An orthopaedic workshop group fits arm prostheses, keeps them running for a fixed yearly fee and pays for every repair. It needs a myoelectric prosthetic hand for adults who have lost a hand below the elbow: a right hand of medium adult size, with a ball wrist and a soft inner hand that carries the cosmetic glove.

Wearers use it all day, mostly to pick up and hold things, among sweat, dust and splashes. It should close quickly and then grip firmly. It must keep its grip when the current stops, because a dropped cup is worse than a slow hand. Falls and caught bags will force it open, and that must not end in a repair. Worn parts should come out with ordinary hand tools.

The forearm is given. Its coupling takes a 39 mm plug and has a race that holds balls standing out to 40.2 mm, keys for the wrist's fixed part, and a catch for eight 7 mm notches in the hand's end face. A four-pole coaxial plug, 8 mm in diameter, brings battery and electrode signals while the hand turns.

| Need | Target or limit |
|---|---|
| Volume, this size, side and control | 1,000 a year |
| Mass with inner hand | 460 g |
| Supply | 7.2 V, about 7 W |
| Grip at the tips | 93 N, held without current |
| Object held in the pinch | 2 kg |
| Opening between bare tips | at least 90 mm |
| Shut to fully open, at 7.2 V | at most 1 s |
| Forced open | gives way undamaged, at most 250 N at the tips |
| Length from wrist end, inner hand on, shut | at most 210 mm |
| Breadth of palm, inner hand on | at most 85 mm |
| Wrist, turned by hand | steps of 20° or finer, clicking on at 2 to 3.5 N m |
| Cost to make | at most €900 |

The designer's answer:

**What the hand has to do**

Holding 2 kg between two faces takes a friction of 19.6 / (2 × 93) = 0.11, so rubber tips suffice and the 93 N grip governs. The jaws' levers add up to 157 mm, so the grip takes 93 × 0.157 = 14.6 N m at the finger pivot. The worst load comes from outside, when the closed hand is forced open.

**Decisions**

1. **One motor, two rigid jaws.** A motor for each digit would let the fingers wrap round things, but each adds about 27 g before its gears, against 460 g for everything. I use one motor, a rigid thumb and a rigid pair of fingers. The fingers swing 40°. A link that crosses the line of the pivots turns the thumb the opposite way, and the tips open about 100 mm. The ring and little fingers belong to the inner hand and follow on a spring wire.

2. **Fast or strong, not both at once.** Full grip over the whole stroke in 1 s would need 14.6 N m × 0.70 rad / 1 s = 10 W at the jaws, more than the battery gives.
   - With only the fast ratio, 1,470 to 1, the jaws get about 5 N m, or some 30 N.
   - With only the strong ratio, 8,040 to 1, 40° takes 4.5 s.
   - So the gear shifts by itself. A small planetary stage turns as a block until the jaws meet about 1.6 N m. Its ring then runs back, three needles wedge it, and it reduces by 5.45.

3. **From 5 mN m to the jaws.** The motor gives 5 mN m at the 0.9 A cut-off.
   - A friction planetary comes first, at 1 + 17.5/1.5 = 12.7 to 1. Its rollers are pressed on with 100 N each and slip at about 18 mN m, over three times the motor's torque.
   - After the two-speed stage come a bevel pair (5), a spur pair (4) and a pinion on a toothed sector (64/11).
   - With 0.95 for each planetary, 0.78 for the rest and the springs' drag, the fingers get 16.4 N m against 14.6.

4. **Holding without current.** A self-locking worm passes less than half its power, which at the same ratio would leave less than about 8.6 N m, or 55 N. A wrap spring in a 13 mm drum does it instead. The motor's claws wind it free either way; a load from the jaws spreads it. It holds about 0.5 N m, and the clutch beyond it lets only 1.25 / 5 = 0.25 N m reach it.

5. **Giving way before breaking.** The bevel wheel's web lies between two bronze linings under disc springs: 0.10 × 780 N × 8 mm × 2 faces = 1.25 N m. The drive itself brings at most 1.02. At the tips, 1.25 × 4 × 5.82 / 0.157 is 185 N, and gear friction raises it to about 220 N. At that load each finger takes 110 N; its blade at the bend, 8.5 mm wide and 3 mm thick, bears about 110 N × 34 mm / 36 mm³ = 104 MPa even without its rib. The digits are milled from 7075. The clutch cannot relieve sideways knocks, and what the blades bear across their 3 mm must still be worked out. So must the stress in the cross pinion's teeth, which take 1.25 N m × 4 / 4.4 mm = 1,140 N before friction.

6. **Motor beside the frame.** Motor and gears are 54 mm long. Laid across the hand next to the 31 mm frame they would fill all 85 mm before any skin. They stand along the forearm on the little-finger side, and the bevel pair turns the drive. The mechanism is then about 60 mm across.

7. **A frame from one sheet.** The digits' pivots and the cross shaft need two cheeks in line. A channel milled from solid would turn most of its block into chips. The €900 aim decides for 3 mm aluminium, laser cut, pressed into a U and reamed through both cheeks together. Separate plates on spacers would need aligning at each repair.

8. **The wrist.** Twenty 3.5 mm balls run between two hardened cones. Three quarters of a turn of the M27 × 2 end ring parts the cones by 1.5 mm; the balls fall in to 38.7 mm, inside the plug's 39 mm, and the hand comes off. Above them, a ring with 24 flutes is sprung onto eight balls, which gives 15° steps. Four spring contacts wipe the coaxial plug, so no cable twists.

9. **Leads and skin.** No lead crosses a moving joint of the digits. Four wires rise from the wrist to the board, two go on to the motor and two to the switch. The three plugs have four, three and two poles, so none fits another's place. The silicone inner hand, 1.5 mm thick, seals on the wrist flange under its cuff ring.

**How the pieces are made at 1,000 a year**

- Digits, drive carrier, cover and post: milled aluminium, with no tooling to pay off.
- Shafts, pins, cup, drum and wrist rings: turned; most running surfaces are hardened and ground.
- Spur teeth: hobbed, or broached in the shift ring.
- Bevel pair: metal injection moulded, because straight bevel teeth cannot be hobbed. Only the wheel's bore and clutch faces are ground.
- Link, washers, linings and clutch plates: laser cut.
- Housing, lid, slider, ball cage and cuff ring: injection moulded. The housing parts at its flat face, the lid at its rim, the slider along its axis.
- Inner hand and tip caps: moulded in silicone and NBR.
- Bow, finger wire and the small springs: bent or coiled from wire.
- Bushes, sleeves and contact socket: turned from bronze, acetal or aluminium.
- Board: four layers, with all its parts on one side.
- Bought: motor, needle and ball bearings, composite bushes, disc and wave springs, balls, connectors, switch and screws.

**Order of assembly and service**

1. Stack the ratchet on the wrist body and screw the post to it from below, while the screws can still be reached; then fit the end ring with its balls, and the socket.
2. Fit housing and board, then the frame with its wire bow, then slider and switch.
3. Fit the cross shaft, then the jaws as one group on their two axles, and the stop pin.
4. Build the gear cartridge on the motor; build clutch and cartridge into the drive carrier. A shim sets the bevel backlash.
5. Screw the carrier to the frame, run in and set the clutch, and fit the cover.
6. Plug in the leads; fit lid and caps, then pull on the inner hand.

For repair, the whole drive leaves on two carrier screws once the cover is off and the motor unplugged. The stop pin can then be drawn out with an M3 screw.

**Check against the brief**

- Mass 460 g: **missed**. I estimate 527 g, 89 g of it the inner hand. Far cheek, carrier, post and thumb are already lightened, and I see no cheap way to lose the other 67 g. Before release the hand must still lose them, or the workshop group must agree that its wearers can carry 527 g.
- Supply: met; 7.2 V × 0.9 A = 6.5 W at the cut-off, 7.2 W briefly at the 1 A limit.
- Grip 93 N: to be tested. By calculation, with both shift springs at the top of their tolerance, 15.3 N m still gives 97 N, but the gear efficiencies are estimates.
- Grip without current: to be tested on the wrap spring.
- 2 kg in the pinch: to be tested with the inner hand on.
- Opening: met, about 100 mm.
- Opening time: 40° / 49° per second = 0.82 s at free speed; to be tested with the inner hand's drag.
- Forced open: set to 220 N; to be tested on each hand.
- Length and breadth: met, about 190 and 74 mm.
- Wrist: 15° steps, met; about 2.8 N m, to be tested.
- Cost: not costed. The bent frame, single motor and bought bearings serve it, but the sum must be drawn up before release.
- Sweat, dust and splashes: not shown; cuff seal and grommet need a splash and dust test.
- Worn parts out with hand tools: met for drive and jaws, which unscrew. Pressed bushes and glued-in bearings do not come out so, and must be stocked fitted in their pieces.

Weak spots and work still open:

- Forced shut, the bevel pinion's ball bearings see an estimated 272 N against a static rating of 270. They must give way to a higher-rated size, with drum, shaft and drive carrier to match.
- The wrap spring's tangs reach about 1,000 MPa when the clutch slips, and 700 in every grip. The wire grade must be fixed and its fatigue life worked out.
- The inner hand clears the mechanism by only about half a millimetre; where first mouldings rub, the mould must be altered.
- The opening stop relies on the controller cutting off within 2 ms, and that program is still to be written and tried against the stop.
- The forearm coupling must be measured before the wrist is released.

The model still has the hand at its estimated 527 g, without the 67 g saving, the under-rated pinion bearings, and a wrist not yet matched to a measured coupling.

design.py (build123d, millimetres) builds the pieces and their assembly, and ends with product, the parts list, where each made piece names the folder of its shop programs. Its other words: bodies: what moves as one, the first standing still; joins: how the copies of a body hold; joints: a tree, each at 0 in the pose drawn; holds_by: the pair that keeps a setting, or hand, or load; stops: copies that meet at the end of a range; loops: pins that close a linkage; couples: gears, screws, belts and cables; followers: pushed along until they touch; springs: their two ends; cables: drawn only; order: each copy with the way it comes from, and how far; show: about six seconds of the product at work; stands: false if it is held, hung or bolted down; mounted: what a wall, door or bench holds; beside: lies by the product; planet: wheels on a carrier; part_of: the larger machine; in_place: wound, tied or threaded where it sits; yearly: how many are made in a year; spec: the ratings, loads, sizes and flows of such a product; drives: what moves each axis; tools: tool points with their payload. Part 1 of 4:

FILE: design.py
"""One-motor myoelectric hand with ball wrist, and its soft inner hand standing beside it.

X runs from the palm to the back, Y from the thumb side to the little finger, Z up from the wrist's end face.
Drive: motor, friction planetary, two-speed planetary, backlock, bevel pair, slip clutch, spur pair, sector, link.
"""
import functools
import math

from build123d import *


# Outlines are corners (x, y, radius). Round pieces are steps (diameter, from, to) along their axis.

# ---- Fits
RUN = 0.04  # play of a running fit, off the shaft
PRESS = 0.04  # interference of a pressed bush
PIN_PRESS, DOWEL_PRESS = 0.03, 0.02  # of a turned pin, and of a ground dowel
DOWEL_D, DOWEL_L, DOWEL_SLIP = 2, 6, 2.02  # locating dowels, and the hole that lifts off them
EDGE = 0.3  # lead-in chamfer
END_PLAY = 0.1
DRAFT = 1
STANDING, HANGING = (Align.CENTER, Align.CENTER, Align.MIN), (Align.CENTER, Align.CENTER, Align.MAX)

# ---- Gears (module, teeth, shift)
SECTOR_GEAR, CROSS_GEAR = (0.8, 64, -0.35), (0.8, 11, 0.35)
WHEEL_GEAR, CLUTCH_GEAR = (0.5, 48, -0.35), (0.5, 12, 0.35)
CROWN_GEAR, BEVEL_GEAR = (0.6, 60, -0.35), (0.6, 12, 0.35)
SUN_GEAR, PLANET_GEAR, RING_GEAR = (0.3, 11, 0.35), (0.3, 19, -0.35), (0.3, 49, -0.35)
PRESSURE_ANGLE = 20
BACKLASH = 0.06  # in modules, off each tooth
BEVEL_FACE = 4


def pitch_r(gear):
    return gear[0] * gear[1] / 2


def tip_d(gear):
    return gear[0] * (gear[1] + 2 + 2 * gear[2])


def polar(radius, angle, origin=(0, 0)):
    return origin[0] + radius * math.cos(math.radians(angle)), origin[1] + radius * math.sin(math.radians(angle))


def heading(a, b):
    return math.degrees(math.atan2(b[1] - a[1], b[0] - a[0]))


# ---- Axes (x, z)
FINGER_AT, THUMB_AT = (15.5, 105), (-32.5, 101)
CROSS_AT = polar(pitch_r(SECTOR_GEAR) + pitch_r(CROSS_GEAR), -124, FINGER_AT)
CLUTCH_AT = polar(pitch_r(WHEEL_GEAR) + pitch_r(CLUTCH_GEAR), 115, CROSS_AT)
SHUT, OPEN = -7, 33  # the fingers' travel from the drawn pose; the tips open 100

# ---- Frame: one U of sheet
SHEET, BEND_R = 3, 3
NEAR_Y, FAR_Y, FLOOR_Z = -26.5, 4.5, 59.5
MID_Y = (NEAR_Y + FAR_Y) / 2
FLOOR_X = (-15.5, 13.5)
CHEEK = [(FLOOR_X[1], FLOOR_Z, 0), (FLOOR_X[1], 71, 25), (20.5, 88, 15), (20.5, 110, 5), (10.5, 110, 5), (1, 100.5, 16),
         (-15, 98.5, 30), (-41, 108.5, 4.8), (-30, 83, 30), (FLOOR_X[0] - 1, 65.5, 0), (FLOOR_X[0], 64.5, 0), (FLOOR_X[0], FLOOR_Z, 0)]
FAR_CHEEK = [*CHEEK[:5], (2, 101.5, 16), (-20, 100.4, 30), *CHEEK[7:]]  # fuller over the needle bearing's seat
CHEEK_HOLES, CHEEK_HOLE_D = [(-5.5, 94.5), (9.5, 93.5), (-11.5, 74)], 5
FAR_HOLES, FAR_HOLE_D = [(-20.5, 89.5), (-12, 76.5)], 10  # lightening, under the drive carrier
AXLE_D, PIN_D, LINK_PIN_D, BUSH_D = 5, 4, 5, 7
BUSH_BORE = AXLE_D + 0.03  # pressing closes it to size
STOP_R, STOP_ANGLE, STOP_D, STOP_L = 13, -146, 5, 30  # opening stop, borne by both cheeks; from the finger pivot
STOP_AT = polar(STOP_R, STOP_ANGLE, FINGER_AT)
STOP_THREAD = (3, 0.5, 6)  # size, pitch and depth: with the drive carrier off, a screw draws the pin through the far cheek
CARRIER_SCREWS = [(-22.3, 78.5), (11, 73.4)]  # outside the bevel wheel and the spur wheel
FRAME_SCREWS, FRAME_DOWEL = [(-7.5, -5.5), (7.5, -5.5)], (0, -4)  # (x, y), in the middle of the floor's seat on the post
FLOOR_WIRE_AT, FLOOR_WIRE_D = (0, -16), 5.5
WIRE_BUSH, WIRE_BUSH_BORE = [(6.8, -0.4, 0), (FLOOR_WIRE_D + 0.1, 0, SHEET)], 4.2  # the switch's plug passes; the collar lies between frame and lid
CLEAR = {2: 2.4, 2.5: 2.9, 4: 4.3}  # clearance holes
SINK = {2: 4.6}  # countersinks for ISO 10642

# ---- Fingers, about their pivot
FINGER_T, FINGER_GAP = 3, 15
FINGER_Y = (MID_Y - FINGER_GAP / 2, MID_Y + FINGER_GAP / 2 + FINGER_T)  # the flat faces of index and middle finger
FINGER = [(10, -4, 7.5), (0, 22, 60), (-10, 46.5, 7), (-29, 57.5, 60), (-41.5, 65.8, 8), (-62.5, 65.7, 0.9), (-62.5, 63.7, 0.9),
          (-56, 60.8, 10), (-43.5, 58.5, 8), (-19.5, 42, 8), (-14.5, 26, 20), (-18, 14.5, 6), (-6, -10.5, 7.5)]
FINGER_PIN = (-10, 13)
FINGER_RIB, FINGER_RIB_R, FINGER_RIB_BEND = [(-5.5, 22, 2.2), (-13.5, 43.5, 2), (-39, 60, 0.8)], 3.2, 9  # the rib's centre line

# ---- Thumb, about its pivot, x along it
THUMB_ANGLE = 130
THUMB = [(-21, 10.5, 4), (14, 13, 60), (33, 12, 60), (52, 9.5, 6), (71, -7.7, 1.5), (68.3, -10.6, 1.5), (54.5, -0.5, 8), (22, 2.5, 25),
         (0, -8.5, 8), (-20, 1, 4)]
THUMB_PIN = (-15.5, 4.5)
THUMB_T, THUMB_TIP_T = 13.5, 6
THUMB_Y = MID_Y + THUMB_TIP_T / 2  # its flat face
THUMB_SLOPE, THUMB_SLOPE_FROM = 10, 12
THUMB_SLOT, THUMB_SLOT_END = (2.5, 10.5), 15.5  # the fork for link and bow
THUMB_RELIEF_FROM, THUMB_RELIEF = 9, 0.7  # along its back the fork is wider, for the leaning bow
THUMB_POCKET, THUMB_POCKET_W, THUMB_POCKET_H = ((22, 7.3), (48, 4.9)), 6, 4.5  # lightening, in the flat face
THUMB_RIBS, THUMB_RIB_R, THUMB_RIB_H = [((5, 9.7), (37, 7.2)), ((5.5, 5.4), (38, 2.8))], 1.5, 0.8  # on the sloping face

# ---- Tip caps: sections (height, x from, x to, width), the slant of the mouth, and the place on the digit (x, y, angle)
FINGER_CAP = [(-4, -4.5, 5, 11), (0, -6, 5.6, 12), (3.5, -6.2, 5.9, 12.5), (9, -4.5, 6.3, 13), (13.5, -1.4, 6.6, 13), (16, 1.6, 6.2, 11.5), (17, 3.4, 5.2, 8.5)]
FINGER_CAP_MOUTH, FINGER_CAP_AT = 24, (-48, 62.5, 180)
THUMB_CAP = [(-4, -4.4, 3, 16), (1, -4.7, 4.4, 17), (7, -4.7, 6.2, 17.5), (12, -4.5, 6, 18), (15.5, -4, 3.6, 17.5), (17.2, -3, 1.2, 15), (17.9, -2, 0, 11)]
THUMB_CAP_MOUTH, THUMB_CAP_AT = -27, (57.8, 0.5, 90 - THUMB_ANGLE)
FINGER_TANG, THUMB_TANG = 8, 13  # in the caps the blades thicken, so that the thumb's cannot pass between the fingers'

# ---- Link, sector and pivots
LINK_T, LINK_W, LINK_EYE, LINK_BORE = 3, 6, 11, 6.5
FINGER_PIN_AT = (FINGER_AT[0] + FINGER_PIN[0], FINGER_AT[1] + FINGER_PIN[1])
THUMB_PIN_AT = polar(math.hypot(*THUMB_PIN), THUMB_ANGLE + heading((0, 0), THUMB_PIN), THUMB_AT)
LINK_L = math.dist(THUMB_PIN_AT, FINGER_PIN_AT)
FORK = THUMB_SLOT[1] - THUMB_SLOT[0]
SECTOR_T = FINGER_GAP - FORK
SECTOR_Y = MID_Y + FINGER_GAP / 2
SECTOR = [(4.5, -30, 0), (2.5, -14, 10), (7, 3, 5.5), (-10.5, 19.5, 4), (-15.5, 13.5, 4), (-17.5, -13, 6), (-24, -18.5, 0), (-17, -33, 0)]
SECTOR_HOLES = {4.5: [polar(19.5, a) for a in (-128, -111, -94)], 8: [(-8.5, 4.5)]}  # lightening
SECTOR_WEB, SECTOR_RIM_R, SECTOR_BOSSES = 3.5, 22, [((0, 0), 11), (FINGER_PIN, 8.5)]  # rim and bosses keep the full thickness
SIDE_PLAY = 0.2  # of the jaws, at each cheek
SIDE_GAP = FAR_Y - SHEET - FINGER_Y[1] - SIDE_PLAY
AXLE = [(AXLE_D - RUN, 0, FAR_Y - NEAR_Y)]
AXLE_THREAD = 7
PIVOT_BUSH = [(9, -SIDE_GAP, 0), (BUSH_D + PRESS, 0, 2.9)]
SECTOR_BUSH = [(9, -SIDE_GAP, 0), (BUSH_D + PRESS, 0, FINGER_T + SECTOR_T - END_PLAY)]
THUMB_BUSH = [(8, THUMB_Y - FAR_Y + SHEET + SIDE_PLAY, 0), (BUSH_D + PRESS, 0, 2.4)]
FINGER_W = FINGER_GAP + 2 * FINGER_T
FINGER_BOLT = [(7, -1.5, 0), (LINK_PIN_D - RUN, 0, FINGER_W - 1), (3, FINGER_W - 1, FINGER_W + 3.5)]
THUMB_LINK_PIN = [(7, -1.5, 0), (LINK_PIN_D - RUN, 0, THUMB_T)]  # the near cheek keeps its head in
LINK_COLLAR = FORK - LINK_T - 2 * END_PLAY
LINK_SLEEVE = [(7.5, 0, LINK_COLLAR), (LINK_BORE - RUN, LINK_COLLAR, FORK)]

# ---- Bow: one wire, hooked round both pivots; it keeps the inner hand off the gears, and leaves room to lift the lid over the plugs
BOW_D, BOW_HOOK_R, THUMB_HOOK_R, BOW_WRAP = 3.5, 7.5, 5.5, 205
BOW_Y, BOW_Z, BOW_LEAN = -24.3, 52.4, 10.5
BOW_BENDS = [(*THUMB_AT, THUMB_HOOK_R), (-38.5, 94.5, 6), (-13, 61.2, 9), (12.5, 61.2, 9), (2.8, 88, 20), (*FINGER_AT, BOW_HOOK_R)]  # centres and radii
BOW_SLEEVE, THUMB_SLEEVE = ([(2 * r - 2.4, 0, 0.7), (2 * r - BOW_D - 0.05, 0.7, 7.1), (2 * r - 2.4, 7.1, FORK - 2 * END_PLAY)] for r in (BOW_HOOK_R, THUMB_HOOK_R))
BOW_SLEEVE_BORE = AXLE_D - 0.1

# ---- Cross shaft and slip clutch, along Y
WHEEL_Y = (-3.1, 0.9)
WHEEL_HOLES, WHEEL_HOLE_D, WHEEL_HOLE_R = 8, 4, 7.9
SPLINE_D = 9.2
WHEEL_HUB = (10.5, WHEEL_Y[1], FAR_Y - SHEET - END_PLAY)  # the far cheek keeps the wheel on its shoulder
CROSS_PINION = [(7, NEAR_Y + SHEET + 2 * END_PLAY, SECTOR_Y - SECTOR_T - 0.5), (tip_d(CROSS_GEAR), SECTOR_Y - SECTOR_T - 0.5, WHEEL_Y[0]),
                (SPLINE_D, WHEEL_Y[0], WHEEL_HUB[2])]
# A wrapped bush stands in each end of the pinion, clear of the working teeth, with room for grease between. The far one bears 35 MPa in the grip.
CROSS_BUSH, CROSS_PLAY = (5.5, PIN_D, 4), 0.02
CROSS_BUSH_Y = (CROSS_PINION[0][1], WHEEL_HUB[2] - CROSS_BUSH[2])
CROSS_SEATS = [(CROSS_BUSH[0], y, y + CROSS_BUSH[2]) for y in CROSS_BUSH_Y]
CROSS_BORE = [CROSS_SEATS[0], (4.2, CROSS_SEATS[0][2], CROSS_SEATS[1][1]), CROSS_SEATS[1]]
WASHER_D, WASHER_T, WASHER_OFFSET, WASHER_ANGLE, WASHER_SPOT = 11, 1.2, 1.6, 125, (4.7, 2)
CENTRAL_AF, CENTRAL_ROOM = 5.5, 7.5
CENTRAL_SCREW = [(6.4, NEAR_Y - WASHER_T - 2.5, NEAR_Y - WASHER_T), (PIN_D - CROSS_PLAY, NEAR_Y - WASHER_T, FAR_Y - END_PLAY),
                 (2.3, FAR_Y - END_PLAY, FAR_Y + 0.9), (3, FAR_Y + 0.9, FAR_Y + 4)]
CARRIER_T = 3
CARRIER_Y = FAR_Y + CARRIER_T
NEEDLE_BEARING_BORE, NEEDLE_BEARING_OD, NEEDLE_BEARING_L = 5, 9, 9  # HK0509
NEEDLE_BEARING_NEEDLE, NEEDLE_BEARING_N, NEEDLE_BEARING_WALL = 1.5, 10, 0.5
CLUTCH_BEARING_Y = FAR_Y - SHEET  # the bearing stands out of the carrier as its pilot in the far cheek
CLUTCH_SEAT = NEEDLE_BEARING_OD + 0.03
LIP_ROOM = 0.5  # nothing that turns comes nearer to the cup's lips
CLUTCH_Y = CLUTCH_BEARING_Y + NEEDLE_BEARING_L + LIP_ROOM
# The bevel's thrust of 23 N goes from the inner plate through a bronze washer into the carrier. The shim under it, 0.1 to 0.35, is chosen for the backlash.
THRUST_WASHER, BEVEL_SHIM = (13.5, NEEDLE_BEARING_OD + 0.2, 1.5), (15, NEEDLE_BEARING_OD, 0.2)
THRUST_Y = CLUTCH_Y - THRUST_WASHER[2]
SHIM_Y = THRUST_Y - BEVEL_SHIM[2]
CLUTCH_D, CLUTCH_PLATE_T, CLUTCH_AF, LINING_T = 18, 1.8, 3, 0.5
CROWN_BORE, CROWN_WEB, CROWN_Y = 4.05, 1.8, CARRIER_Y + 2.3  # the wheel is dished over the inner plate
CROWN_RELIEF = (14, 0.15)  # diameter and depth: the linings bear only outside it
WEB_Y = CLUTCH_Y + CLUTCH_PLATE_T + LINING_T
CROWN_HOLES, CROWN_HOLE_D, CROWN_HOLE_R = 12, 3.6, 11.4
DISC_Y = WEB_Y + CROWN_WEB + LINING_T + CLUTCH_PLATE_T
# The clutch runs in grease, and gets 0.86 N m at the cut-off and 1.02 at the current limit. It is run in, then set to 1.25 N m: the tips give way at 220 N.
# Three nested pairs of disc springs in series press it: with 780 N, at 48 % of their travel, for a friction of 0.10; with 970 N, at 63 %, for 0.08.
DISC_OD, DISC_ID, DISC_T, DISC_CONE, DISC_PAIRS = 12, 4.2, 0.6, 0.2, 3  # as set; the free cone is 0.4
DISCS, PAIR_H = 2 * DISC_PAIRS, 2 * DISC_T + DISC_CONE
NUT_Y, JOURNAL_Y = DISC_Y + DISC_PAIRS * PAIR_H, (26, 30.3)
CLUTCH_FLOAT = 0.25  # between the shaft's shoulder and the flange of the cover's bush
CLUTCH_SHAFT = [(tip_d(CLUTCH_GEAR), WHEEL_Y[0], CLUTCH_BEARING_Y - LIP_ROOM), (NEEDLE_BEARING_BORE, CLUTCH_BEARING_Y - LIP_ROOM, CLUTCH_Y),
                (4, CLUTCH_Y, JOURNAL_Y[0]), (3 - RUN, *JOURNAL_Y)]

# ---- Drive carrier and wheel cover, about the clutch shaft; but for a lug and the rim
DRIVE_X, DRIVE_Y = CLUTCH_AT[0], 16  # the motor's axis
SHELF_Z, SHELF_W, SHELF_END = (70, 75.2), 22.6, 23.5
CARRIER_BAR, CARRIER_TOP, LUG_BLEND = (56, 10.5, 3.5), 8, 3.2  # the lower lugs' span, height and corner
CARRIER_SHOULDER = [(26, -3, 2.8), (26, 1.9, 2.8), (11, CARRIER_TOP, 8)]  # the upper lugs pass under the pivot screws
CARRIER_BOSS, CARRIER_SPOT = (BEVEL_SHIM[0], SHIM_Y - CARRIER_Y), (5.2, 1.4)  # round the bearing, and for the screws' heads: diameter and depth
CARRIER_HOLES, CARRIER_HOLE_D = [(-13, -5), (13, -5)], 8  # lightening
CAP_SCREWS = [polar(8.5, angle) for angle in (10, 170)]  # about the motor's axis, where a key passes the bevel wheel
# The cover is the bridge for the clutch shaft's outer bearing: four screws hold it, two of them level with the shaft.
COVER_R, COVER_WALL, COVER_H, COVER_EDGE = 20.4, 1, 8.2, 2
COVER_BUSH_BORE, COVER_BUSH_OD, COVER_BUSH_L, COVER_BUSH_FLANGE, COVER_BUSH_T, COVER_BUSH_CH = 3, 6, 4, 9, 1.5, 0.2
COVER_BUSH_Y = JOURNAL_Y[0] + CLUTCH_FLOAT + COVER_BUSH_T
COVER_HUB_R, COVER_HUB_H, COVER_TUNNEL = 11.5, COVER_BUSH_Y + COVER_WALL - CARRIER_Y, 12
COVER_BOSS_D, COVER_TOP, COVER_SEAT = 9.5, COVER_BUSH_Y + COVER_BUSH_L - COVER_BUSH_T - CARRIER_Y, COVER_BUSH_OD - DOWEL_PRESS
COVER_SCREWS, COVER_DOWELS = [(-20, -16), (20, -16), (-23, 0), (23, 0)], [(-24.5, -16), (24.5, -16)]
COVER_FOOT = CLUTCH_AT[1] - SHELF_Z[1] - 0.2
COVER_MOUTH, COVER_MOUTH_R = 17, 1.5  # over the carrier's shelf the rim is open, and ends in lands of 0.9
COVER_BAR, COVER_EAR, COVER_EAR_T = (54, 5, 2), 5.6, 2.5  # the lower ears' span, height and corner; the upper ears' width

# ---- Gear cartridge, along Z
# The stack has 0.4 of end float: 0.1 on each side of the rollers and of the shift ring.
MOTOR_D, MOTOR_L, MOTOR_Z, MOTOR_SHAFT, MOTOR_PILOT, MOTOR_SCREW_R = 17, 24, 49.5, 1.5, 6, 6
WINDING = (11, MOTOR_Z - MOTOR_L + 3, MOTOR_Z - 4)
CUP_D, CUP_THREAD, CUP_PITCH, CUP_FLOOR, CUP_TOP, CAP_Z = 22.6, 21, 0.5, 51.3, 69, 65.5
MOTOR_SCREW_SUNK = 0.15  # the rollers pass over the heads
RACE_TOP, SHIFT_Z, CLAW_Z = 53.9, (55.7, 58.5), (60.4, 68.5)
GEAR_CUP = [(CUP_D, MOTOR_Z, CUP_TOP)]
GEAR_CUP_BORE = [(MOTOR_PILOT, MOTOR_Z, CUP_FLOOR), (20, CUP_FLOOR, RACE_TOP - 0.2), (20.4, RACE_TOP - 0.2, CAP_Z - 0.2), (CUP_THREAD, CAP_Z - 0.2, CUP_TOP)]
ROLLER_D, ROLLER_BORE, ROLLER_PIN_D = 8, 3.05, 3
ROLLER_R = (MOTOR_SHAFT + ROLLER_D) / 2
RACE_D = MOTOR_SHAFT + 2 * ROLLER_D
ROLLER = [(ROLLER_D, CUP_FLOOR + END_PLAY, RACE_TOP)]
FRICTION_RING, FRICTION_RING_BORE = [(19.5, CUP_FLOOR, RACE_TOP)], RACE_D - 0.06  # it springs over the rollers with 100 N each: 18 mN m before they slip
LUG_W, LUG_H, LUG_SEAT_D, LUG_SEAT_R = 1.2, 0.8, 2.5, 8.7
# A shift spring is a C of wire that hugs a hub. A lug pushes it by either end, which eases it, so it slips at 20 mN m in grease and loads nothing axially.
HUB_D, SHIFT_WIRE, SHIFT_GAP, SHIFT_SET, SHIFT_LUG = 15.2, 1, 20, 0.5, 2  # the gap in degrees; free, the C is smaller by the set
# Its slip sets the grip force, so each is sized on a greased master hub until it slips at 18 to 22 mN m.
SHIFT_SPRING_R, SHIFT_ROOM = (HUB_D + SHIFT_WIRE - RUN) / 2, SHIFT_WIRE + 2 * END_PLAY
SHIFT_SPRING_Z = (SHIFT_Z[0] - SHIFT_ROOM / 2, SHIFT_Z[1] + SHIFT_ROOM / 2)
LUG_BORE = HUB_D + 0.4
ROLLER_CARRIER = [(HUB_D + 2 * SHIFT_WIRE, RACE_TOP + END_PLAY, SHIFT_Z[0] - SHIFT_ROOM), (HUB_D, SHIFT_Z[0] - SHIFT_ROOM, SHIFT_Z[0])]
SUN = [(2.5 + PIN_PRESS, ROLLER_CARRIER[0][1], SHIFT_Z[0]), (tip_d(SUN_GEAR), SHIFT_Z[0], SHIFT_Z[1] - END_PLAY)]
SUN_RELIEF = (1.8, 0.6)  # diameter and depth, over the motor's shaft
RING_Z = (SHIFT_Z[0] + END_PLAY, SHIFT_Z[1] - END_PLAY)
PLANET = [(tip_d(PLANET_GEAR), *RING_Z)]
PLANET_R, PLANET_BORE, PLANETS = pitch_r(SUN_GEAR) + pitch_r(PLANET_GEAR), 2.05, 3
SHIFT_RING, SHIFT_FLAT = [(17.9, SHIFT_Z[0] - SHIFT_WIRE, RING_Z[1])], 8.64  # the needles have 0.06 of play, and wedge at 6.5 degrees
SHIFT_RING_BORE = [(LUG_BORE, SHIFT_RING[0][1], RING_Z[0]), (14.2, *RING_Z)]
NEEDLE_D, NEEDLE_L, NEEDLE_Z, NEEDLE_POCKET = 1.5, 3.8, 55.6, 1.6
SHIFT_CAGE = [(20.1, RACE_TOP + 2 * END_PLAY, SHIFT_Z[1] + SHIFT_ROOM - 2 * END_PLAY)]
SHIFT_CAGE_BORE = [(18.1, SHIFT_CAGE[0][1], SHIFT_Z[1] + 2 * END_PLAY), (LUG_BORE, SHIFT_Z[1] + 2 * END_PLAY, SHIFT_CAGE[0][2])]
# The planet carrier is journalled on the lock shaft from its hub to the tips of its claws, so the push on a tang cannot cock it.
CLAW_D, CLAW_SLOT, LOCK_TONGUE, LOCK_JOURNAL, TONGUE_BLEND = 9.6, 4.5, 1.2, 5, 1.6
CLAW_FLARE = 8  # the slot is swung by this angle each way: the tangs may stand 17 degrees wider or closer, and still lie free between claws and tongue
CLAW_ROOM, LAND_Z = CLAW_Z[1] + 2 * END_PLAY, 60.7  # a land on the carrier keeps the spring up in its drum
PLANET_CARRIER = [(HUB_D, SHIFT_Z[1], SHIFT_Z[1] + SHIFT_ROOM), (19.8, SHIFT_Z[1] + SHIFT_ROOM, CLAW_Z[0]), (12.6, CLAW_Z[0], LAND_Z), (CLAW_D, LAND_Z, CLAW_Z[1])]
DRUM_D, DRUM_Z = 13, (60.6, 68.1)  # ground H6
LOCK_WIRE, LOCK_PITCH, LOCK_TURNS, LOCK_GAP, LOCK_BEND, LOCK_TANG = 0.9, 0.92, 7, 35, 1.15, 1.4  # a tang bears 700 MPa in the grip, 1000 when the clutch slips
LOCK_COIL = 360 * LOCK_TURNS - 2 * LOCK_GAP
# The spring is coiled with stock and ground outside. Free, it is then wider than the drum by the set, within 0.015: it drags with 6 to 8 mN m and holds 0.5 N m.
LOCK_STOCK, LOCK_SET = 0.1, 0.1
LOCK_R = (DRUM_D - LOCK_WIRE) / 2 + LOCK_STOCK
BEARING, BEARING_Z = (4, 10, 3), 69.2  # MR104
INNER_RING_D, INNER_SHOULDER, OUTER_SHOULDER, SPIGOT_D = 6, 5.6, 8.4, 11.7
BEVEL_Z, BEVEL_BORE, BEVEL_HUB, BEVEL_FLAT = BEARING_Z + 2 * BEARING[2], 3, 5, 1.1
GEAR_CAP = [(14.8, DRUM_Z[0], CAP_Z), (CUP_THREAD, CAP_Z, CUP_TOP - 1), (20.2, CUP_TOP - 1, CUP_TOP), (CUP_D, CUP_TOP, SHELF_Z[0]), (SPIGOT_D - RUN, SHELF_Z[0], BEVEL_Z)]
GEAR_CAP_BORE = [(DRUM_D, *DRUM_Z), (CLAW_D + 0.6, DRUM_Z[1], CLAW_ROOM), (OUTER_SHOULDER, CLAW_ROOM, BEARING_Z), (BEARING[1] + 0.03, BEARING_Z, BEVEL_Z)]
BEVEL_HEEL = CLUTCH_AT[1] - pitch_r(CROWN_GEAR)
LOCK_SHAFT = [(LOCK_JOURNAL - RUN, SHIFT_Z[1] + 3 * END_PLAY, CLAW_Z[0]), (CLAW_D, *CLAW_Z), (6.4, CLAW_Z[1], BEARING_Z - 0.2),
              (INNER_SHOULDER, BEARING_Z - 0.2, BEARING_Z), (BEARING[0] - 0.02, BEARING_Z, BEVEL_Z - 0.2), (BEVEL_BORE - 0.02, BEVEL_Z - 0.2, 79.4)]

# ---- Wrist: the plug of the usual 39 mm quick-disconnect coupling
BARREL_D, FLANGE_Z, END_Z = 32.9, 25, 3.4
BALL_D, BALL_R, BALL_Z, BALLS = 3.5, 18.35, 7, 20
CAGE_D, CAGE_BORE, CAGE_Z = 39, 35.1, (1.5, 8.8)
# The balls run between two cones, on end ring and body. Unscrewed, the end ring parts them by 1.5, and the balls fall in from 40.2 to 38.7
BALL_RACE_D, BALL_RACE_BORE, BALL_RACE_H, RACE_PRESS = 34.8, 30.4, BALL_Z - END_Z, 0.06
RACE_ROOT = BALL_R - BALL_D / math.sqrt(2) - 0.02
END_THREAD, END_PITCH, END_THREAD_Z, RELEASE = 27, 2, (10, 17.5), 270
END_SEAL, END_SEAL_Z = (24, 1.5), 9.2  # the O-ring also keeps the end ring where it is turned to
END_RING = [(36.4, 0, END_Z), (BALL_RACE_BORE + RACE_PRESS, END_Z, BALL_Z - END_PLAY), (24.6, BALL_Z - END_PLAY, END_THREAD_Z[0]), (END_THREAD, *END_THREAD_Z)]
END_RING_BORE = [(23, 0, 3.5), (19.2, 3.5, 5), (21.5, 5, END_THREAD_Z[1])]
END_TEETH, END_NOTCH = 8, 7
WRIST_BODY = [(BALL_RACE_BORE + RACE_PRESS, BALL_Z + END_PLAY, BALL_Z + BALL_RACE_H), (BARREL_D, BALL_Z + BALL_RACE_H, 19.4), (39.5, 19.4, 22.2), (52, 22.2, FLANGE_Z)]
WRIST_BORE = [(END_THREAD + 0.1, WRIST_BODY[0][1], END_THREAD_Z[0]), (END_THREAD, END_THREAD_Z[0], 18), (28, 18, 22)]
WRIST_SCREWS, WRIST_DOWEL = [(-7.5, -4.5), (7.5, -4.5)], (0, -1.3)
WRIST_WIRE_AT, GROMMET, GROMMET_BORE = (0, -8.7), [(10, -3, -1.5), (8, -1.5, 0), (10, 0, 1.5)], 6  # the wrist's plug, 5.6 over its corners, passes
THRUST_RING = [(39, 9, 11.6), (37.5, 11.6, 12.4), (43, 12.4, 15)]
THRUST_BORE = [(BALL_RACE_D + 0.1, THRUST_RING[0][1], WRIST_BODY[1][1]), (BARREL_D + 0.6, WRIST_BODY[1][1], THRUST_RING[-1][2])]  # it runs on the steel race only
RECESS_D, RECESS_ARC, RECESS_AT = 41.4, 104, -42  # two recesses in the thrust ring's rim key it in the forearm
# Ratchet: two nested wave springs press the index ring's flutes on balls in the thrust ring with 140 N. It clicks on by 15 degrees at about 2.8 N m.
WRIST_SPRING, WRIST_SPRINGS = (39.6, 33.2, 0.5, 1.9, 3), 2  # outside, inside, sheet, height as fitted (3.55 free), waves
INDEX_RING, INDEX_FLOOR = [(41.6, 15.15, 19.5)], 17
FLUTES, FLUTE_ANGLE, FLUTE_DEPTH = 24, 120, 0.85
FLUTE_START = 180 / FLUTES  # the keys lie between two flutes
DETENTS, DETENT_BALL, DETENT_R, DETENT_SEAT, DRILL_POINT = 8, 2.5, 18.5, 2.45, 140
DETENT_Z = INDEX_RING[0][1] + FLUTE_DEPTH - DETENT_BALL / 2 / math.sin(math.radians(FLUTE_ANGLE / 2))
DETENT_FLOOR = DETENT_Z - DETENT_BALL / 2 / math.sin(math.radians(DRILL_POINT / 2))
KEYWAY_W, KEYWAY_R, KEYWAY_TOP, KEY_W, KEY_RELIEF = 3, 15.3, 17.8, 2.9, 2.5
INDEX_BORE, INDEX_RING_BORE = BARREL_D + 0.3, [(2 * KEYWAY_R + 0.5, INDEX_RING[0][1], INDEX_FLOOR), (40, INDEX_FLOOR, INDEX_RING[0][2])]
SOCKET_D, SOCKET_Z, PLUG_D = 16.5, (1, 14), 8  # for the forearm's four-pole coaxial plug
SOCKET, SOCKET_BORE, WIRE_WAY = [(SOCKET_D + 0.08, *SOCKET_Z)], PLUG_D + 0.2, 6
# The sleeve's head stops the end ring when it is unscrewed.
SLEEVE_HEAD = END_RING_BORE[0][2] - END_PITCH * RELEASE / 360
SOCKET_SLEEVE = [(20.5, SOCKET_Z[0], SLEEVE_HEAD), (19, SLEEVE_HEAD, WRIST_BORE[-1][2])]
SLEEVE_BORE = [(SOCKET_D, *SOCKET_Z), (15.5, SOCKET_Z[1], 18), (6, 18, WRIST_BORE[-1][2])]
SLEEVE_CUT, SLEEVE_SCREWS = (0.5, 15), [(-4.5, 3.8), (4.5, 3.8)]  # it is cut away (y, z) for the leads and the wrist screws
# Each contact is a hairpin of spring wire in a groove; the plug spreads its legs by 0.3 each, with 1 N
CONTACTS, CONTACT_FIRST, CONTACT_STEP, CONTACT_GROOVE = 4, 3.75, 2.75, (11.5, 0.8)
CONTACT_WIRE, CONTACT_BEND, CONTACT_KNEE, CONTACT_TIP = 0.6, 1.2, 4.8, (3, 5.8)
CONTACT_BACK = (CONTACT_GROOVE[0] + CONTACT_WIRE) / 2
CONTACT_HALF = [CONTACT_TIP, (PLUG_D / 2, CONTACT_KNEE), (PLUG_D / 2, -CONTACT_BACK)]
CONTACT = [(x, y, 0) for x, y in CONTACT_HALF] + [(-x, y, 0) for x, y in CONTACT_HALF[::-1]]
CONTACT_Z = [CONTACT_FIRST + k * CONTACT_STEP for k in range(CONTACTS)]

# ---- Post, housing, board and switch
POST_W, POST_Y, POST_GROOVE = 22, (-9.5, 0.5), (7, 6.3, 29)
POST_THREAD, POST_DOWEL_DEPTH = 8, 3.5
POST_HOLES, POST_HOLE_D = (34, 42, 50), 6  # lightening, in the floor of the groove
HOUSING_W, HOUSING_H, HOUSING_R, HOUSING_Z, WALL = 39, 30.5, 4, 43.75, 1.5
SEAM_Y, LID_H, LID_EDGE, TRAY_H = POST_Y[0] - WALL, 7, 2, 9
EAR = [(-16, 0, 0), (-16, TRAY_H, 0), (2.5, TRAY_H, 0), (7, 18, 2), (13, 18, 4), (19.5, 12, 0), (26.9, 11, 1.5), (27.3, 0, 0)]  # the side wall (height, depth)
EAR_EYE, EAR_EYE_D = (9.5, 15), 2.5
EAR_RIB_Z, EAR_RIB_H = FLOOR_Z + SHEET - WALL / 2, 9
LID_SCREWS, LID_SEAT = [(-13.4, 12.4), (13.4, 12.4)], 3  # a key reaches them over the bow
LID_RIBS, LID_RIB = (-13, 0, 13), (0.9, 8, 0.4, 2.2)  # across; width, length, height, middle
LID_LIP = (12, 0.7)  # width and reach: it hoods the wrist's wires
LID_MARKS, LID_MARK_D = [(-7, -4), (7, -4)], 9
BOARD_W, BOARD_H, BOARD_T = 34, 26, 1
BOARD_SCREWS = [(-7, 0.5), (7, 0.5)]
BOARD_CORNER, BOARD_NOTCH = (10, 8.8), (7, 4)
PLUGS = {"wrist": (0, -7.6, 4), "motor": (-12.7, -7.6, 3), "switch": (0, 10.2, 2)}  # the headers' mouths (x, height) and poles, no two alike
POWER_PLUGS, POWER_PITCH = ("wrist", "motor"), 1.2  # Molex Pico-EZmate 78171 and 78172
POWER_HEADER, POWER_PLUG, POWER_LEAD_H = (1.8, 4.5, 1.4), (0.6, 3.9, 1.6), 0.9  # width beyond the poles, depth, height; the leads over the board
MOTOR_LEADS = {0: "red", 2: "black"}  # by pole; the middle one is empty, so a two-pole plug that is forced in cannot short the bridge
SLIDER_AT, SLIDER_D, SWITCH_TRAVEL = (-5.6, FLOOR_Z + SHEET + 4.6), 4.5, 2  # (y, z), over the frame screws
# The slider's collar and clip stop on the ears; its groove is wider than the switch's lever, which it never pushes home.
SLIDER = [(4.5, -26.5, -23.5), (7, -23.5, -21.5), (SLIDER_D - 0.2, -21.5, -2.3), (2.8, -2.3, 0.3), (SLIDER_D - 0.2, 0.3, 19.5), (3.2, 19.5, 20.2),
          (SLIDER_D - 0.2, 20.2, 21.7)]
SWITCH, SWITCH_Y, SWITCH_SCREW_X = (8.6, 4.4, 6.6), -10.8, 7
SWITCH_SCREWS = [(way * SWITCH_SCREW_X, SWITCH_Y - 0.6) for way in (-1, 1)]

HAND_AT, HAND_TURN, HAND_WALL, CUFF_R = (70, 188, 0), -20, 1.5, 29.5
HAND_FITTED_Z, THUMB_FITTED = 15.4, 10.3  # pulled on: the height of its cuff's end, and how far the thumb is then open
CUFF_CAGE_R = CUFF_R * 3 / (2 + math.cos(math.radians(36)))  # rings under the cuff's end only keep it round
# Rings of points on the skin: five over the back from the thumb side, five back over the palm.
PALM = [[(*polar(CUFF_R if z > 0 else CUFF_CAGE_R, -72 + 36 * k), z) for k in range(10)] for z in (-20, -6, 8, 22)] + [
    [(9.5, -32, 39), (26.5, -21, 39), (31, -1.5, 39), (24, 18.5, 39), (8, 30.5, 39), (-11, 30.5, 39), (-28, 19.5, 39), (-36, 1, 39), (-32.5, -18, 39), (-13.5, -30, 39)],
    [(10.5, -32.5, 59.5), (29, -20.5, 59.5), (33, 0.5, 59.5), (25.5, 22.5, 59.5), (9.5, 36.5, 59.5), (-12, 37, 59.5), (-32, 24, 59.5), (-41.5, 6, 61), (-45.5, -14.5, 54.5), (-23, -32, 60)],
    [(19.5, -30.5, 87), (33.5, -13.5, 86.5), (34, 6, 86.5), (27.5, 24.5, 84.5), (15, 40.5, 82), (-4.5, 41, 83), (-25, 27, 86), (-25.5, 10, 94), (-12, -11, 93), (-5, -30, 85.5)],
    [(20, -29, 110), (28, -11.5, 116.5), (28, 8, 107.5), (22.5, 25.5, 103.5), (15, 40.5, 97.5), (-1, 40, 98), (-6, 26, 102), (-6.5, 9, 107), (-0.5, -10.5, 117), (3.5, -28, 110.5)]]
# Digits: rows of (front x, front z, back x, back z, middle y, width).
DIGITS = [
    [(-2, 125.5, 19.5, 126, -21, 18), (-4.5, 134.5, 15, 142.5, -21, 18), (-13, 142.5, 2, 154, -20.5, 17),
     (-20.5, 150, -10.5, 162.5, -20.5, 16.5), (-32, 155, -23, 170, -20.5, 17), (-39.5, 164.5, -33, 175, -20, 14.5)],
    [(2, 126, 25.5, 127.5, -1.5, 17), (-2, 134.5, 18.5, 144.5, -1.5, 17.5), (-10, 141, 6.5, 152, -1.5, 17),
     (-18, 148, -3.5, 161, -1.5, 16.5), (-31.5, 154.5, -20.5, 169, -1.5, 17), (-41, 164, -34.5, 174.5, -1.5, 14.5)],
    [(-0.5, 117.5, 20, 120, 17, 16), (-3.5, 129.5, 14, 140, 17.5, 16.5), (-11, 137.5, 2.5, 149, 17.5, 16),
     (-18, 145, -7.5, 156.5, 17.5, 15.5), (-27, 152, -19.5, 164, 17.5, 15), (-35, 159.5, -30, 168, 17.5, 11)],
    [(-2.5, 110, 16, 111.5, 34.5, 14.5), (-4, 118.5, 12, 125.5, 34.5, 15), (-8.5, 125.5, 5, 135, 34.5, 14.5),
     (-12, 132, -1.5, 141.5, 34, 14), (-17.5, 138.5, -8, 148, 34, 13.5), (-21.5, 146, -15.5, 152, 34, 10)]]
# The thumb follows the mechanism's, and so stands further out than it would when empty
HAND_THUMB = [(-28, 95.5, -56, 67.5, -11.5, 45), (-42, 98.5, -64.5, 82.5, -11.5, 37), (-53, 107, -74, 97.5, -11.5, 27.5), (-64.5, 119.5, -82, 112, -11.5, 23),
              (-68, 131, -87, 126, -11.5, 24.5), (-73.5, 140.5, -88.5, 136.5, -11.5, 23.5), (-81, 146, -88.5, 144.5, -11.5, 13)]
THUMB_SOCKET = [(36, 1, 28)]  # along the cap: here the thumb's tip is solid but for a socket of the cap's shape
THUMB_RING = 5  # the thumb grows between this ring of the palm and the next
# Folds between the web's ribs: (x, z) at the crest, on the flank and at the end, and how many eighths of that they run on into the palm.
WEB_FOLDS = [[(-37, 96), (-41, 83), (-44, 68), 4], [(-29, 95), (-32, 79), (-31, 61), 2], [(-21, 94), (-23, 76), (-19, 57), 2],
             [(-13.5, 93), (-14, 74), (-8, 58), 1], [(-6.5, 94), (-5, 79), (3, 65), 0]]
WEB_CORE = (-12, 74, 20)  # the line (y, z) that the folds run round, and their distance from it
FOLD_R, FOLD_DEPTH, FOLD_WALL = 1.5, 0.9, HAND_WALL - 0.05  # a ridge inside keeps the wall under each fold
CUFF_RING_Z, CUFF_RING_WALL, CUFF_LIPS = (1.5, 9.3), 1, ((2.6, 1.2), (1.8, 1))  # the lips' reach and height, lower and upper
# The cuff's inside (radius, z). Its groove is the seal: under the cuff ring the wrist's flange squeezes it by about a fifth.
CUFF_INSIDE = [(23.5, -1), (23.5, 7), (25.6, 7), (25.6, 9.4), (24.5, 9.6), (24.5, 12), (28.6, 15.5)]
MOTOR_ROOM = (MOTOR_D / 2 + 0.5, MOTOR_Z - MOTOR_L - HAND_FITTED_Z)  # radius and floor of the lip's recess for the motor; the lip runs on under it
# The finger wire runs from the ring finger's solid tip to the little finger's; its bight stands in the middle finger's stall, which takes it along.
# It is spring hard, and springs back from 10 N at the ring finger's tip.
FINGER_WIRE = [(-28, 17.5, 163.5), (5, 17.5, 137), (16.5, 17, 104), (19, 3, 104), (17, 3, 132), (7, 3, 130), (8, 3, 104), (7, 34, 98), (4, 34.5, 123.5),
               (-14, 34, 147.5)]
FINGER_WIRE_D, FINGER_WIRE_BEND = 1.8, 4
# An eye at each end buttons into a flat pocket behind a neck; silicone adhesive then fills it
EYE_R, EYE_WRAP, EYE_NECK, FINGER_WIRE_SEAT = 2.5, 270, 4.5, 7


# ======== Sketches that several pieces share
def rounding(before, corner, after, radius):
    """Start, middle and end of the arc that rounds a corner."""
    back, on = (before - corner).normalized(), (after - corner).normalized()
    half = math.acos(max(-1, back.dot(on))) / 2
    return corner + back * radius / math.tan(half), corner + (back + on).normalized() * radius * (1 / math.sin(half) - 1), corner + on * radius / math.tan(half)


def outline(corners):
    """A face through corners (x, y, radius)."""
    points = [Vector(*c[:2]) for c in corners]
    arcs = [rounding(points[k - 1], p, points[(k + 1) % len(points)], corners[k][2]) if corners[k][2] else [p] for k, p in enumerate(points)]
    face = Face(Wire([Edge.make_three_point_arc(*arc) for arc in arcs if arc[1:]] + [Edge.make_line(arcs[k - 1][-1], arc[0]) for k, arc in enumerate(arcs)]))
    return face if face.normal_at().Z > 0 else -face


def contour(steps, edge):
    """Points (radius, z) along steps, with a chamfer at both ends; a negative edge opens a bore's mouths."""
    points = [(d / 2, z) for d, *span in steps for z in span]
    (r0, z0), (r1, z1) = points[0], points[-1]
    return [(r0 - edge, z0), (r0, z0 + abs(edge)), *points[1:-1], (r1, z1 - abs(edge)), (r1 - edge, z1)] if edge else points


def half_section(steps, bore=0, edge=EDGE, mouth=0.15):
    """Half the section of a round piece; bore is a diameter, or steps that go right through."""
    z0, z1 = steps[0][1], steps[-1][2]
    inside = contour(bore if isinstance(bore, list) else [(bore, z0, z1)], -mouth if bore else 0)
    return profile(contour(steps, edge) + inside[::-1])


def profile(points):
    """A face through points (radius, z), to be revolved about Z."""
    return Face(Wire.make_polygon([(r, 0, z) for r, z in points]))


def flank(module, teeth, shift, thin=BACKLASH, addendum=1.0, dedendum=1.25):
    """Points (radius, half angle) of an involute flank: its root, and three from the start of the involute to the tip."""
    alpha, pitch = math.radians(PRESSURE_ANGLE), module * teeth / 2
    base, root, tip = pitch * math.cos(alpha), pitch + module * (shift - dedendum), pitch + module * (shift + addendum)
    at_base = (math.pi / 2 + 2 * shift * math.tan(alpha) - thin) / teeth + math.tan(alpha) - alpha
    start = max(base, root)
    rolls = [(r, math.acos(min(1, base / r))) for r in (root, start, (start + tip) / 2, tip)]
    return [(r, math.degrees(at_base - math.tan(a) + a)) for r, a in rolls]


def gear_face(gear, **form):
    """A spur gear's outline, with a tooth on +X."""
    side, step, edges = flank(*gear, **form), 360 / gear[1], []
    for k in range(gear[1]):
        up, down = ([polar(r, k * step + way * a) for r, a in side] for way in (-1, 1))
        for points in (up, down):
            edges.append(Edge.make_three_point_arc(*points[1:]))
            if side[0][0] < side[1][0]:
                edges.append(Edge.make_line(*points[:2]))
        edges += [Edge.make_line(up[-1], down[-1]), Edge.make_line(down[0], polar(side[0][0], (k + 1) * step - side[0][1]))]
    face = Face(Wire(edges))
    return face if face.normal_at().Z > 0 else -face


def tooth_gaps(gear, z):
    """All that the hob takes from a blank, as a sketch at height z."""
    with BuildSketch(Plane.XY.offset(z)) as gaps:
        Circle(tip_d(gear))
        add(gear_face(gear, addendum=1.1), mode=Mode.SUBTRACT)
    return gaps.sketch


def broach_outline(gear, outside, thin):
    """Corners of a broach with the gear's teeth, cut down to a diameter."""
    side = flank(*gear, thin=thin, addendum=(outside / 2 - pitch_r(gear)) / gear[0] - gear[2], dedendum=1)
    side = side if side[0][0] < side[1][0] else side[1:]
    return [polar(r, k * 360 / gear[1] + way * a) for k in range(gear[1]) for way in (-1, 1) for r, a in side[::-way]]


SPLINE_BROACH = broach_outline(CROSS_GEAR, SPLINE_D + 0.25, 0.01)
RING_BROACH = broach_outline(RING_GEAR, tip_d(RING_GEAR) + 0.5 * RING_GEAR[0], -2 * BACKLASH)


def bevel_tooth(gear, mate, apex):
    """Two sections of a straight bevel tooth on +X, beyond its heel and its toe; the cone's apex lies at that height."""
    cone, length = math.atan2(gear[1], mate[1]), math.hypot(pitch_r(gear), pitch_r(mate))
    side = flank(gear[0], gear[1] / math.cos(cone), gear[2], thin=2 * BACKLASH, dedendum=1.6)
    sections = []
    for size in (1.03, 0.97 - BEVEL_FACE / length):
        def point(r, a):
            out, across = polar(r, a, (-pitch_r(gear) / math.cos(cone), 0))
            return Vector(pitch_r(gear) + out * math.cos(cone), across, out * math.sin(cone) - pitch_r(mate)) * size + Vector(0, 0, apex)
        up, down = ([point(r, way * a) for r, a in side] for way in (-1, 1))
        foot = [down[1], down[0], up[0], up[1]] if side[0][0] < side[1][0] else [down[1], up[1]]
        sections.append(Face(Wire([Edge.make_three_point_arc(*up[1:]), Edge.make_line(up[3], down[3]), Edge.make_three_point_arc(*down[:0:-1]),
                                   *(Edge.make_line(a, b) for a, b in zip(foot, foot[1:]))])))
    return sections


def root_cone(gear, mate):
    """Radius over depth below the apex, along a bevel gear's roots."""
    return math.tan(math.atan2(gear[1], mate[1]) - math.atan(gear[0] * (1.25 - gear[2]) / math.hypot(pitch_r(gear), pitch_r(mate))))


def bead(path, radius):
    """A round rib along a path, with ball ends."""
    with BuildPart() as rib:
        with BuildSketch(Plane(path @ 0, x_dir=(path % 0).cross((path % 0).cross(Vector(0, 0, 1))), z_dir=path % 0)):
            Circle(radius)
        sweep(path=path)
        for end, way in ((0, -1), (1, 1)):
            along = (path % end) * way
            add(Solid.make_sphere(radius, Plane(path @ end, x_dir=along.cross(along.cross(Vector(0, 0, 1))), z_dir=along), angle1=0))
    return rib.part


def eye_plane(end, corner, before, radius):
    """The middle of the eye at a wire's end, which curls the way of the last bend: x along the wire, y away from it."""
    along = (Vector(end) - Vector(corner)).normalized()
    normal = (Vector(corner) - Vector(before)).cross(along).normalized()
    return Plane(Vector(end) + normal.cross(along) * radius, x_dir=along, z_dir=normal)


def wire_arcs(corners, radius, eye=None):
    """Start, middle and end of each bend of a wire. eye: radius and angle of a curl at both ends."""
    arcs = [rounding(*map(Vector, bend), radius) for bend in zip(corners, corners[1:], corners[2:])]
    if not eye:
        return [[Vector(corners[0])], *arcs, [Vector(corners[-1])]]
    first, last = ([eye_plane(*ends, eye[0]).from_local_coords(polar(eye[0], eye[1] * k / 2 - 90)) for k in range(3)] for ends in (corners[:3], corners[:-4:-1]))
    return [first[::-1], *arcs, last]

def bent_wire(corners, d, radius, eye=None):
    arcs = wire_arcs(corners, radius, eye)
    with BuildPart() as piece:
        with BuildLine() as path:
            for arc, following in zip(arcs, arcs[1:] + [None]):
                if arc[1:]:
                    ThreePointArc(*arc)
                if following:
                    Line(arc[-1], following[0])
        with BuildSketch(Plane(path.wire() @ 0, z_dir=path.wire() % 0)):
            Circle(d / 2)
        sweep(path=path.wire())
    return piece.part


def tapped(d, pitch, depth):
    """A blind tapped hole down from the origin: the thread, then the tap drill and its point."""
    core, end = (d - pitch) / 2, depth + 2 * pitch
    return Solid.revolve(profile([(0, 0), (d / 2, 0), (d / 2, -depth), (core, -depth), (core, -end), (0, -end - 0.6 * core)]), 360, Axis.Z)


def turned(steps, bore=0, edge=EDGE, mouth=0.15):
    with BuildPart() as piece:
        revolve(half_section(steps, bore, edge, mouth), Axis.Z)
    return piece.part


# ======== Frame and digits
def frame_channel(inset):
    with BuildPart() as channel:
        with BuildSketch(Plane.YZ):
            with Locations((MID_Y, FLOOR_Z + inset)):
                RectangleRounded(FAR_Y - NEAR_Y - 2 * inset, 80, BEND_R + SHEET - inset, align=(Align.CENTER, Align.MIN))
        extrude(amount=50, both=True)
    return channel.part


def make_frame():
    width = FAR_Y - NEAR_Y
    with BuildPart() as frame:
        for cheek, way in ((CHEEK, 1), (FAR_CHEEK, -1)):
            extrude(Plane.XZ.offset(-MID_Y) * outline(cheek), amount=way * width)
        add(frame_channel(0), mode=Mode.INTERSECT)
        add(frame_channel(SHEET), mode=Mode.SUBTRACT)
        with BuildSketch(Plane.XZ):  # through both cheeks
            with Locations(FINGER_AT, THUMB_AT):
                Circle(AXLE_D / 2)
            with Locations(CROSS_AT):
                Circle(PIN_D / 2)
        extrude(amount=width, both=True, mode=Mode.SUBTRACT)
        with BuildSketch(Plane.XZ.offset(-MID_Y)):  # near cheek
            with Locations(*CHEEK_HOLES):
                Circle(CHEEK_HOLE_D / 2)
        extrude(amount=width, mode=Mode.SUBTRACT)
        with BuildSketch(Plane.XZ.offset(-MID_Y)):  # far cheek
            for places, d in (([CLUTCH_AT], CLUTCH_SEAT), (CARRIER_SCREWS, 2.5), (FAR_HOLES, FAR_HOLE_D)):
                with Locations(*places):
                    Circle(d / 2)
        extrude(amount=-width, mode=Mode.SUBTRACT)
        with Locations(across(STOP_AT, FAR_Y)):  # blind in the near cheek
            Hole(STOP_D / 2, STOP_L + END_PLAY)
        with Locations((0, 0, FLOOR_Z + SHEET)):
            with Locations(*FRAME_SCREWS):
                Hole(CLEAR[4] / 2, SHEET)
            with Locations(FRAME_DOWEL):
                Hole(DOWEL_SLIP / 2, SHEET)
            with Locations(FLOOR_WIRE_AT):
                Hole(FLOOR_WIRE_D / 2, SHEET)
            with Locations(*SWITCH_SCREWS):
                Hole(1, SHEET)
    return frame.part


def tang_face(corners, thickness, at, mouth):
    """What a cap covers of a digit's outline, in the middle of the blade."""
    with BuildSketch(Plane.XY.offset(thickness / 2)) as face:
        add(outline(corners))
        with Locations(Location(at[:2], at[2] - mouth)):
            Rectangle(30, 30, align=(Align.MIN, Align.CENTER), mode=Mode.INTERSECT)
    return face.sketch


def finger_rib_path():
    with BuildLine() as path:
        FilletPolyline(*FINGER_RIB, radius=FINGER_RIB_BEND)
    return path.wire()


def make_finger():
    with BuildPart() as finger:
        add(bead(finger_rib_path(), FINGER_RIB_R))
        split(bisect_by=Plane.XY.offset(FINGER_T - 0.3))
        extrude(outline(FINGER), amount=FINGER_T)
        extrude(tang_face(FINGER, FINGER_T, FINGER_CAP_AT, FINGER_CAP_MOUTH), amount=FINGER_TANG / 2, both=True)
        Hole(BUSH_D / 2)
        with Locations(FINGER_PIN):
            Hole(LINK_PIN_D / 2)
    return finger.part


THUMB_FACE = Location((THUMB_SLOPE_FROM, 0, THUMB_T), (0, THUMB_SLOPE, 0))
THUMB_SLOPE_TO = THUMB_SLOPE_FROM + (THUMB_T - THUMB_TIP_T) / math.tan(math.radians(THUMB_SLOPE))


def make_thumb():
    with BuildPart() as thumb:
        extrude(outline(THUMB), amount=THUMB_T)
        with BuildSketch(Plane.XZ):
            Polygon((THUMB_SLOPE_FROM, THUMB_T), (THUMB_SLOPE_TO, THUMB_TIP_T), (80, THUMB_TIP_T), (80, THUMB_T), align=None)
            with Locations((THUMB_SLOT_END, THUMB_SLOT[0])):
                Rectangle(50, FORK, align=(Align.MAX, Align.MIN))
        extrude(amount=20, both=True, mode=Mode.SUBTRACT)
        with BuildSketch(Plane.YZ.offset(THUMB_SLOT_END)), Locations((THUMB_RELIEF_FROM + FORK / 2, sum(THUMB_SLOT) / 2 + THUMB_RELIEF)):
            SlotCenterToCenter(FORK, FORK)
        extrude(amount=-50, mode=Mode.SUBTRACT)
        with BuildSketch():
            SlotCenterPoint(mean([Vector(p) for p in THUMB_POCKET]), THUMB_POCKET[1], THUMB_POCKET_W)
        extrude(amount=THUMB_POCKET_H, mode=Mode.SUBTRACT)
        extrude(tang_face(THUMB, THUMB_TIP_T, THUMB_CAP_AT, THUMB_CAP_MOUTH), amount=THUMB_TANG / 2, both=True)
        for ends in THUMB_RIBS:
            add(THUMB_FACE * bead(Edge.make_line(*[(*p, THUMB_RIB_H - THUMB_RIB_R) for p in ends]), THUMB_RIB_R))
        Hole(BUSH_D / 2)
        with Locations(THUMB_PIN):
            Hole(LINK_PIN_D / 2)
    return thumb.part


def cap_place(at, thickness):
    """A cap's place on its digit: the cap's z runs out along the tang."""
    return Plane((*at[:2], thickness / 2), x_dir=polar(1, at[2] - 90), z_dir=polar(1, at[2])).location


def cap_body(rows, mouth):
    with BuildPart() as cap:
        for z, x0, x1, width in rows:
            with BuildSketch(Plane.XY.offset(z)):
                with Locations(((x0 + x1) / 2, 0)):
                    RectangleRounded(x1 - x0, width, 0.44 * min(x1 - x0, width))
        loft()
        split(bisect_by=Plane.XY.rotated((0, mouth, 0)))
    return cap.part


def tang(corners, width, at):
    """A digit's tang, drawn on out through the cap's mouth, in the cap's coordinates."""
    return cap_place(at, width).inverse() * Solid.extrude(outline(corners), (0, 0, width))


def make_finger_cap():
    with BuildPart() as cap:
        add(cap_body(FINGER_CAP, FINGER_CAP_MOUTH))
        add(tang(FINGER, FINGER_TANG, FINGER_CAP_AT), mode=Mode.SUBTRACT)
    return cap.part


def make_thumb_cap():
    with BuildPart() as cap:
        add(cap_body(THUMB_CAP, THUMB_CAP_MOUTH))
        add(tang(THUMB, THUMB_TANG, THUMB_CAP_AT), mode=Mode.SUBTRACT)
    return cap.part


def make_link():
    with BuildPart() as link:
        with BuildSketch() as plan:
            Rectangle(LINK_L, LINK_W, align=(Align.MIN, Align.CENTER))
            with Locations((0, 0), (LINK_L, 0)):
                Circle(LINK_EYE / 2)
            fillet(plan.vertices().filter_by(lambda v: abs(abs(v.Y) - LINK_W / 2) < 0.01), 8)
            with Locations((0, 0), (LINK_L, 0)):
                Circle(LINK_BORE / 2, mode=Mode.SUBTRACT)
        extrude(amount=LINK_T)
    return link.part


def sector_blank():
    with BuildSketch() as blank:
        add(outline(SECTOR))
        Circle(tip_d(SECTOR_GEAR) / 2, mode=Mode.INTERSECT)
        # The slot's end meets the stop pin when the hand is wide open; the tips meet before its other end.
        start, width = STOP_ANGLE + SHUT - 2, STOP_D + 0.6
        end = STOP_ANGLE + OPEN - math.degrees((width - STOP_D) / 2 / STOP_R)
        SlotArc(Edge.make_three_point_arc(*(polar(STOP_R, a) for a in (start, (start + end) / 2, end))), width, mode=Mode.SUBTRACT)
    return blank.sketch


def make_sector():
    with BuildPart() as sector:
        extrude(sector_blank(), amount=SECTOR_T)
        extrude(tooth_gaps(SECTOR_GEAR, 0), amount=SECTOR_T, mode=Mode.SUBTRACT)
        with BuildSketch(Plane.XY.offset(SECTOR_WEB)):
            Circle(SECTOR_RIM_R)
            for at, d in SECTOR_BOSSES:
                with Locations(at):
                    Circle(d / 2, mode=Mode.SUBTRACT)
        extrude(amount=SECTOR_T, mode=Mode.SUBTRACT)
        Hole(BUSH_D / 2)
        with Locations(FINGER_PIN):
            Hole(LINK_PIN_D / 2)
        for d, places in SECTOR_HOLES.items():
            with Locations(*places):
                Hole(d / 2)
    return sector.part


def make_axle():
    with BuildPart() as axle:
        revolve(half_section(AXLE), Axis.Z)
        with Locations(Location((0, 0, AXLE[0][2])), Rotation(180, 0, 0)):
            add(tapped(3, 0.5, AXLE_THREAD), mode=Mode.SUBTRACT)
    return axle.part


def make_pivot_bush():
    return turned(PIVOT_BUSH, BUSH_BORE)


def make_sector_bush():
    return turned(SECTOR_BUSH, BUSH_BORE)


def make_thumb_bush():
    return turned(THUMB_BUSH, BUSH_BORE)


def make_finger_bolt():
    return turned(FINGER_BOLT)


def make_thumb_pin():
    return turned(THUMB_LINK_PIN)


def make_link_sleeve():
    return turned(LINK_SLEEVE, LINK_PIN_D, 0.2, 0.1)


def make_bow_sleeve():
    return turned(BOW_SLEEVE, BOW_SLEEVE_BORE)


def make_thumb_sleeve():
    return turned(THUMB_SLEEVE, BOW_SLEEVE_BORE)


def bow_bends():
    """The bow's bends in its own plane: centre, radius, and the wire's heading into and out of each."""
    circles = [((x, (z - BOW_Z) / math.cos(math.radians(BOW_LEAN))), r) for x, z, r in BOW_BENDS]
    ways = [heading(a, b) - math.degrees(math.asin((rb - ra) / math.dist(a, b))) for (a, ra), (b, rb) in zip(circles, circles[1:])]
    ways = [ways[0] - BOW_WRAP, *ways, ways[-1] + BOW_WRAP]
    return [(centre, r, a, a + (b - a) % 360) for (centre, r), a, b in zip(circles, ways, ways[1:])]


def make_bow():
    arcs = [[polar(r, way - 90, centre) for way in (a, (a + b) / 2, b)] for centre, r, a, b in bow_bends()]
    with BuildPart() as bow:
        with BuildLine() as path:
            for arc, following in zip(arcs, arcs[1:] + [None]):
                ThreePointArc(*arc)
                if following:
                    Line(arc[2], following[0])
        with BuildSketch(Plane(arcs[0][0], z_dir=polar(1, bow_bends()[0][2]))):
            Circle(BOW_D / 2)
        sweep(path=path.wire())
    return bow.part


# ======== Cross shaft and slip clutch
def make_central_screw():
    with BuildPart() as screw:
        revolve(half_section(CENTRAL_SCREW), Axis.Z)
        with BuildSketch():
            RegularPolygon(CENTRAL_AF / 2, 6, major_radius=False)
        extrude(amount=40, both=True, mode=Mode.INTERSECT)
    return screw.part


def make_central_washer():
    with BuildPart() as washer:
        with BuildSketch():
            with Locations((WASHER_OFFSET, 0)):
                Circle(WASHER_D / 2)
            Circle(PIN_D / 2 + 0.1, mode=Mode.SUBTRACT)
            with Locations((WASHER_SPOT[0], 0)):
                Circle(WASHER_SPOT[1] / 2, mode=Mode.SUBTRACT)
        extrude(amount=WASHER_T)
    return washer.part


def make_cross_pinion():
    """Its teeth run on, turned down, as the spline for the spur wheel."""
    with BuildPart() as pinion:
        revolve(half_section(CROSS_PINION, CROSS_BORE), Axis.Z)
        extrude(tooth_gaps(CROSS_GEAR, CROSS_PINION[1][1]), amount=20, mode=Mode.SUBTRACT)
    return pinion.part
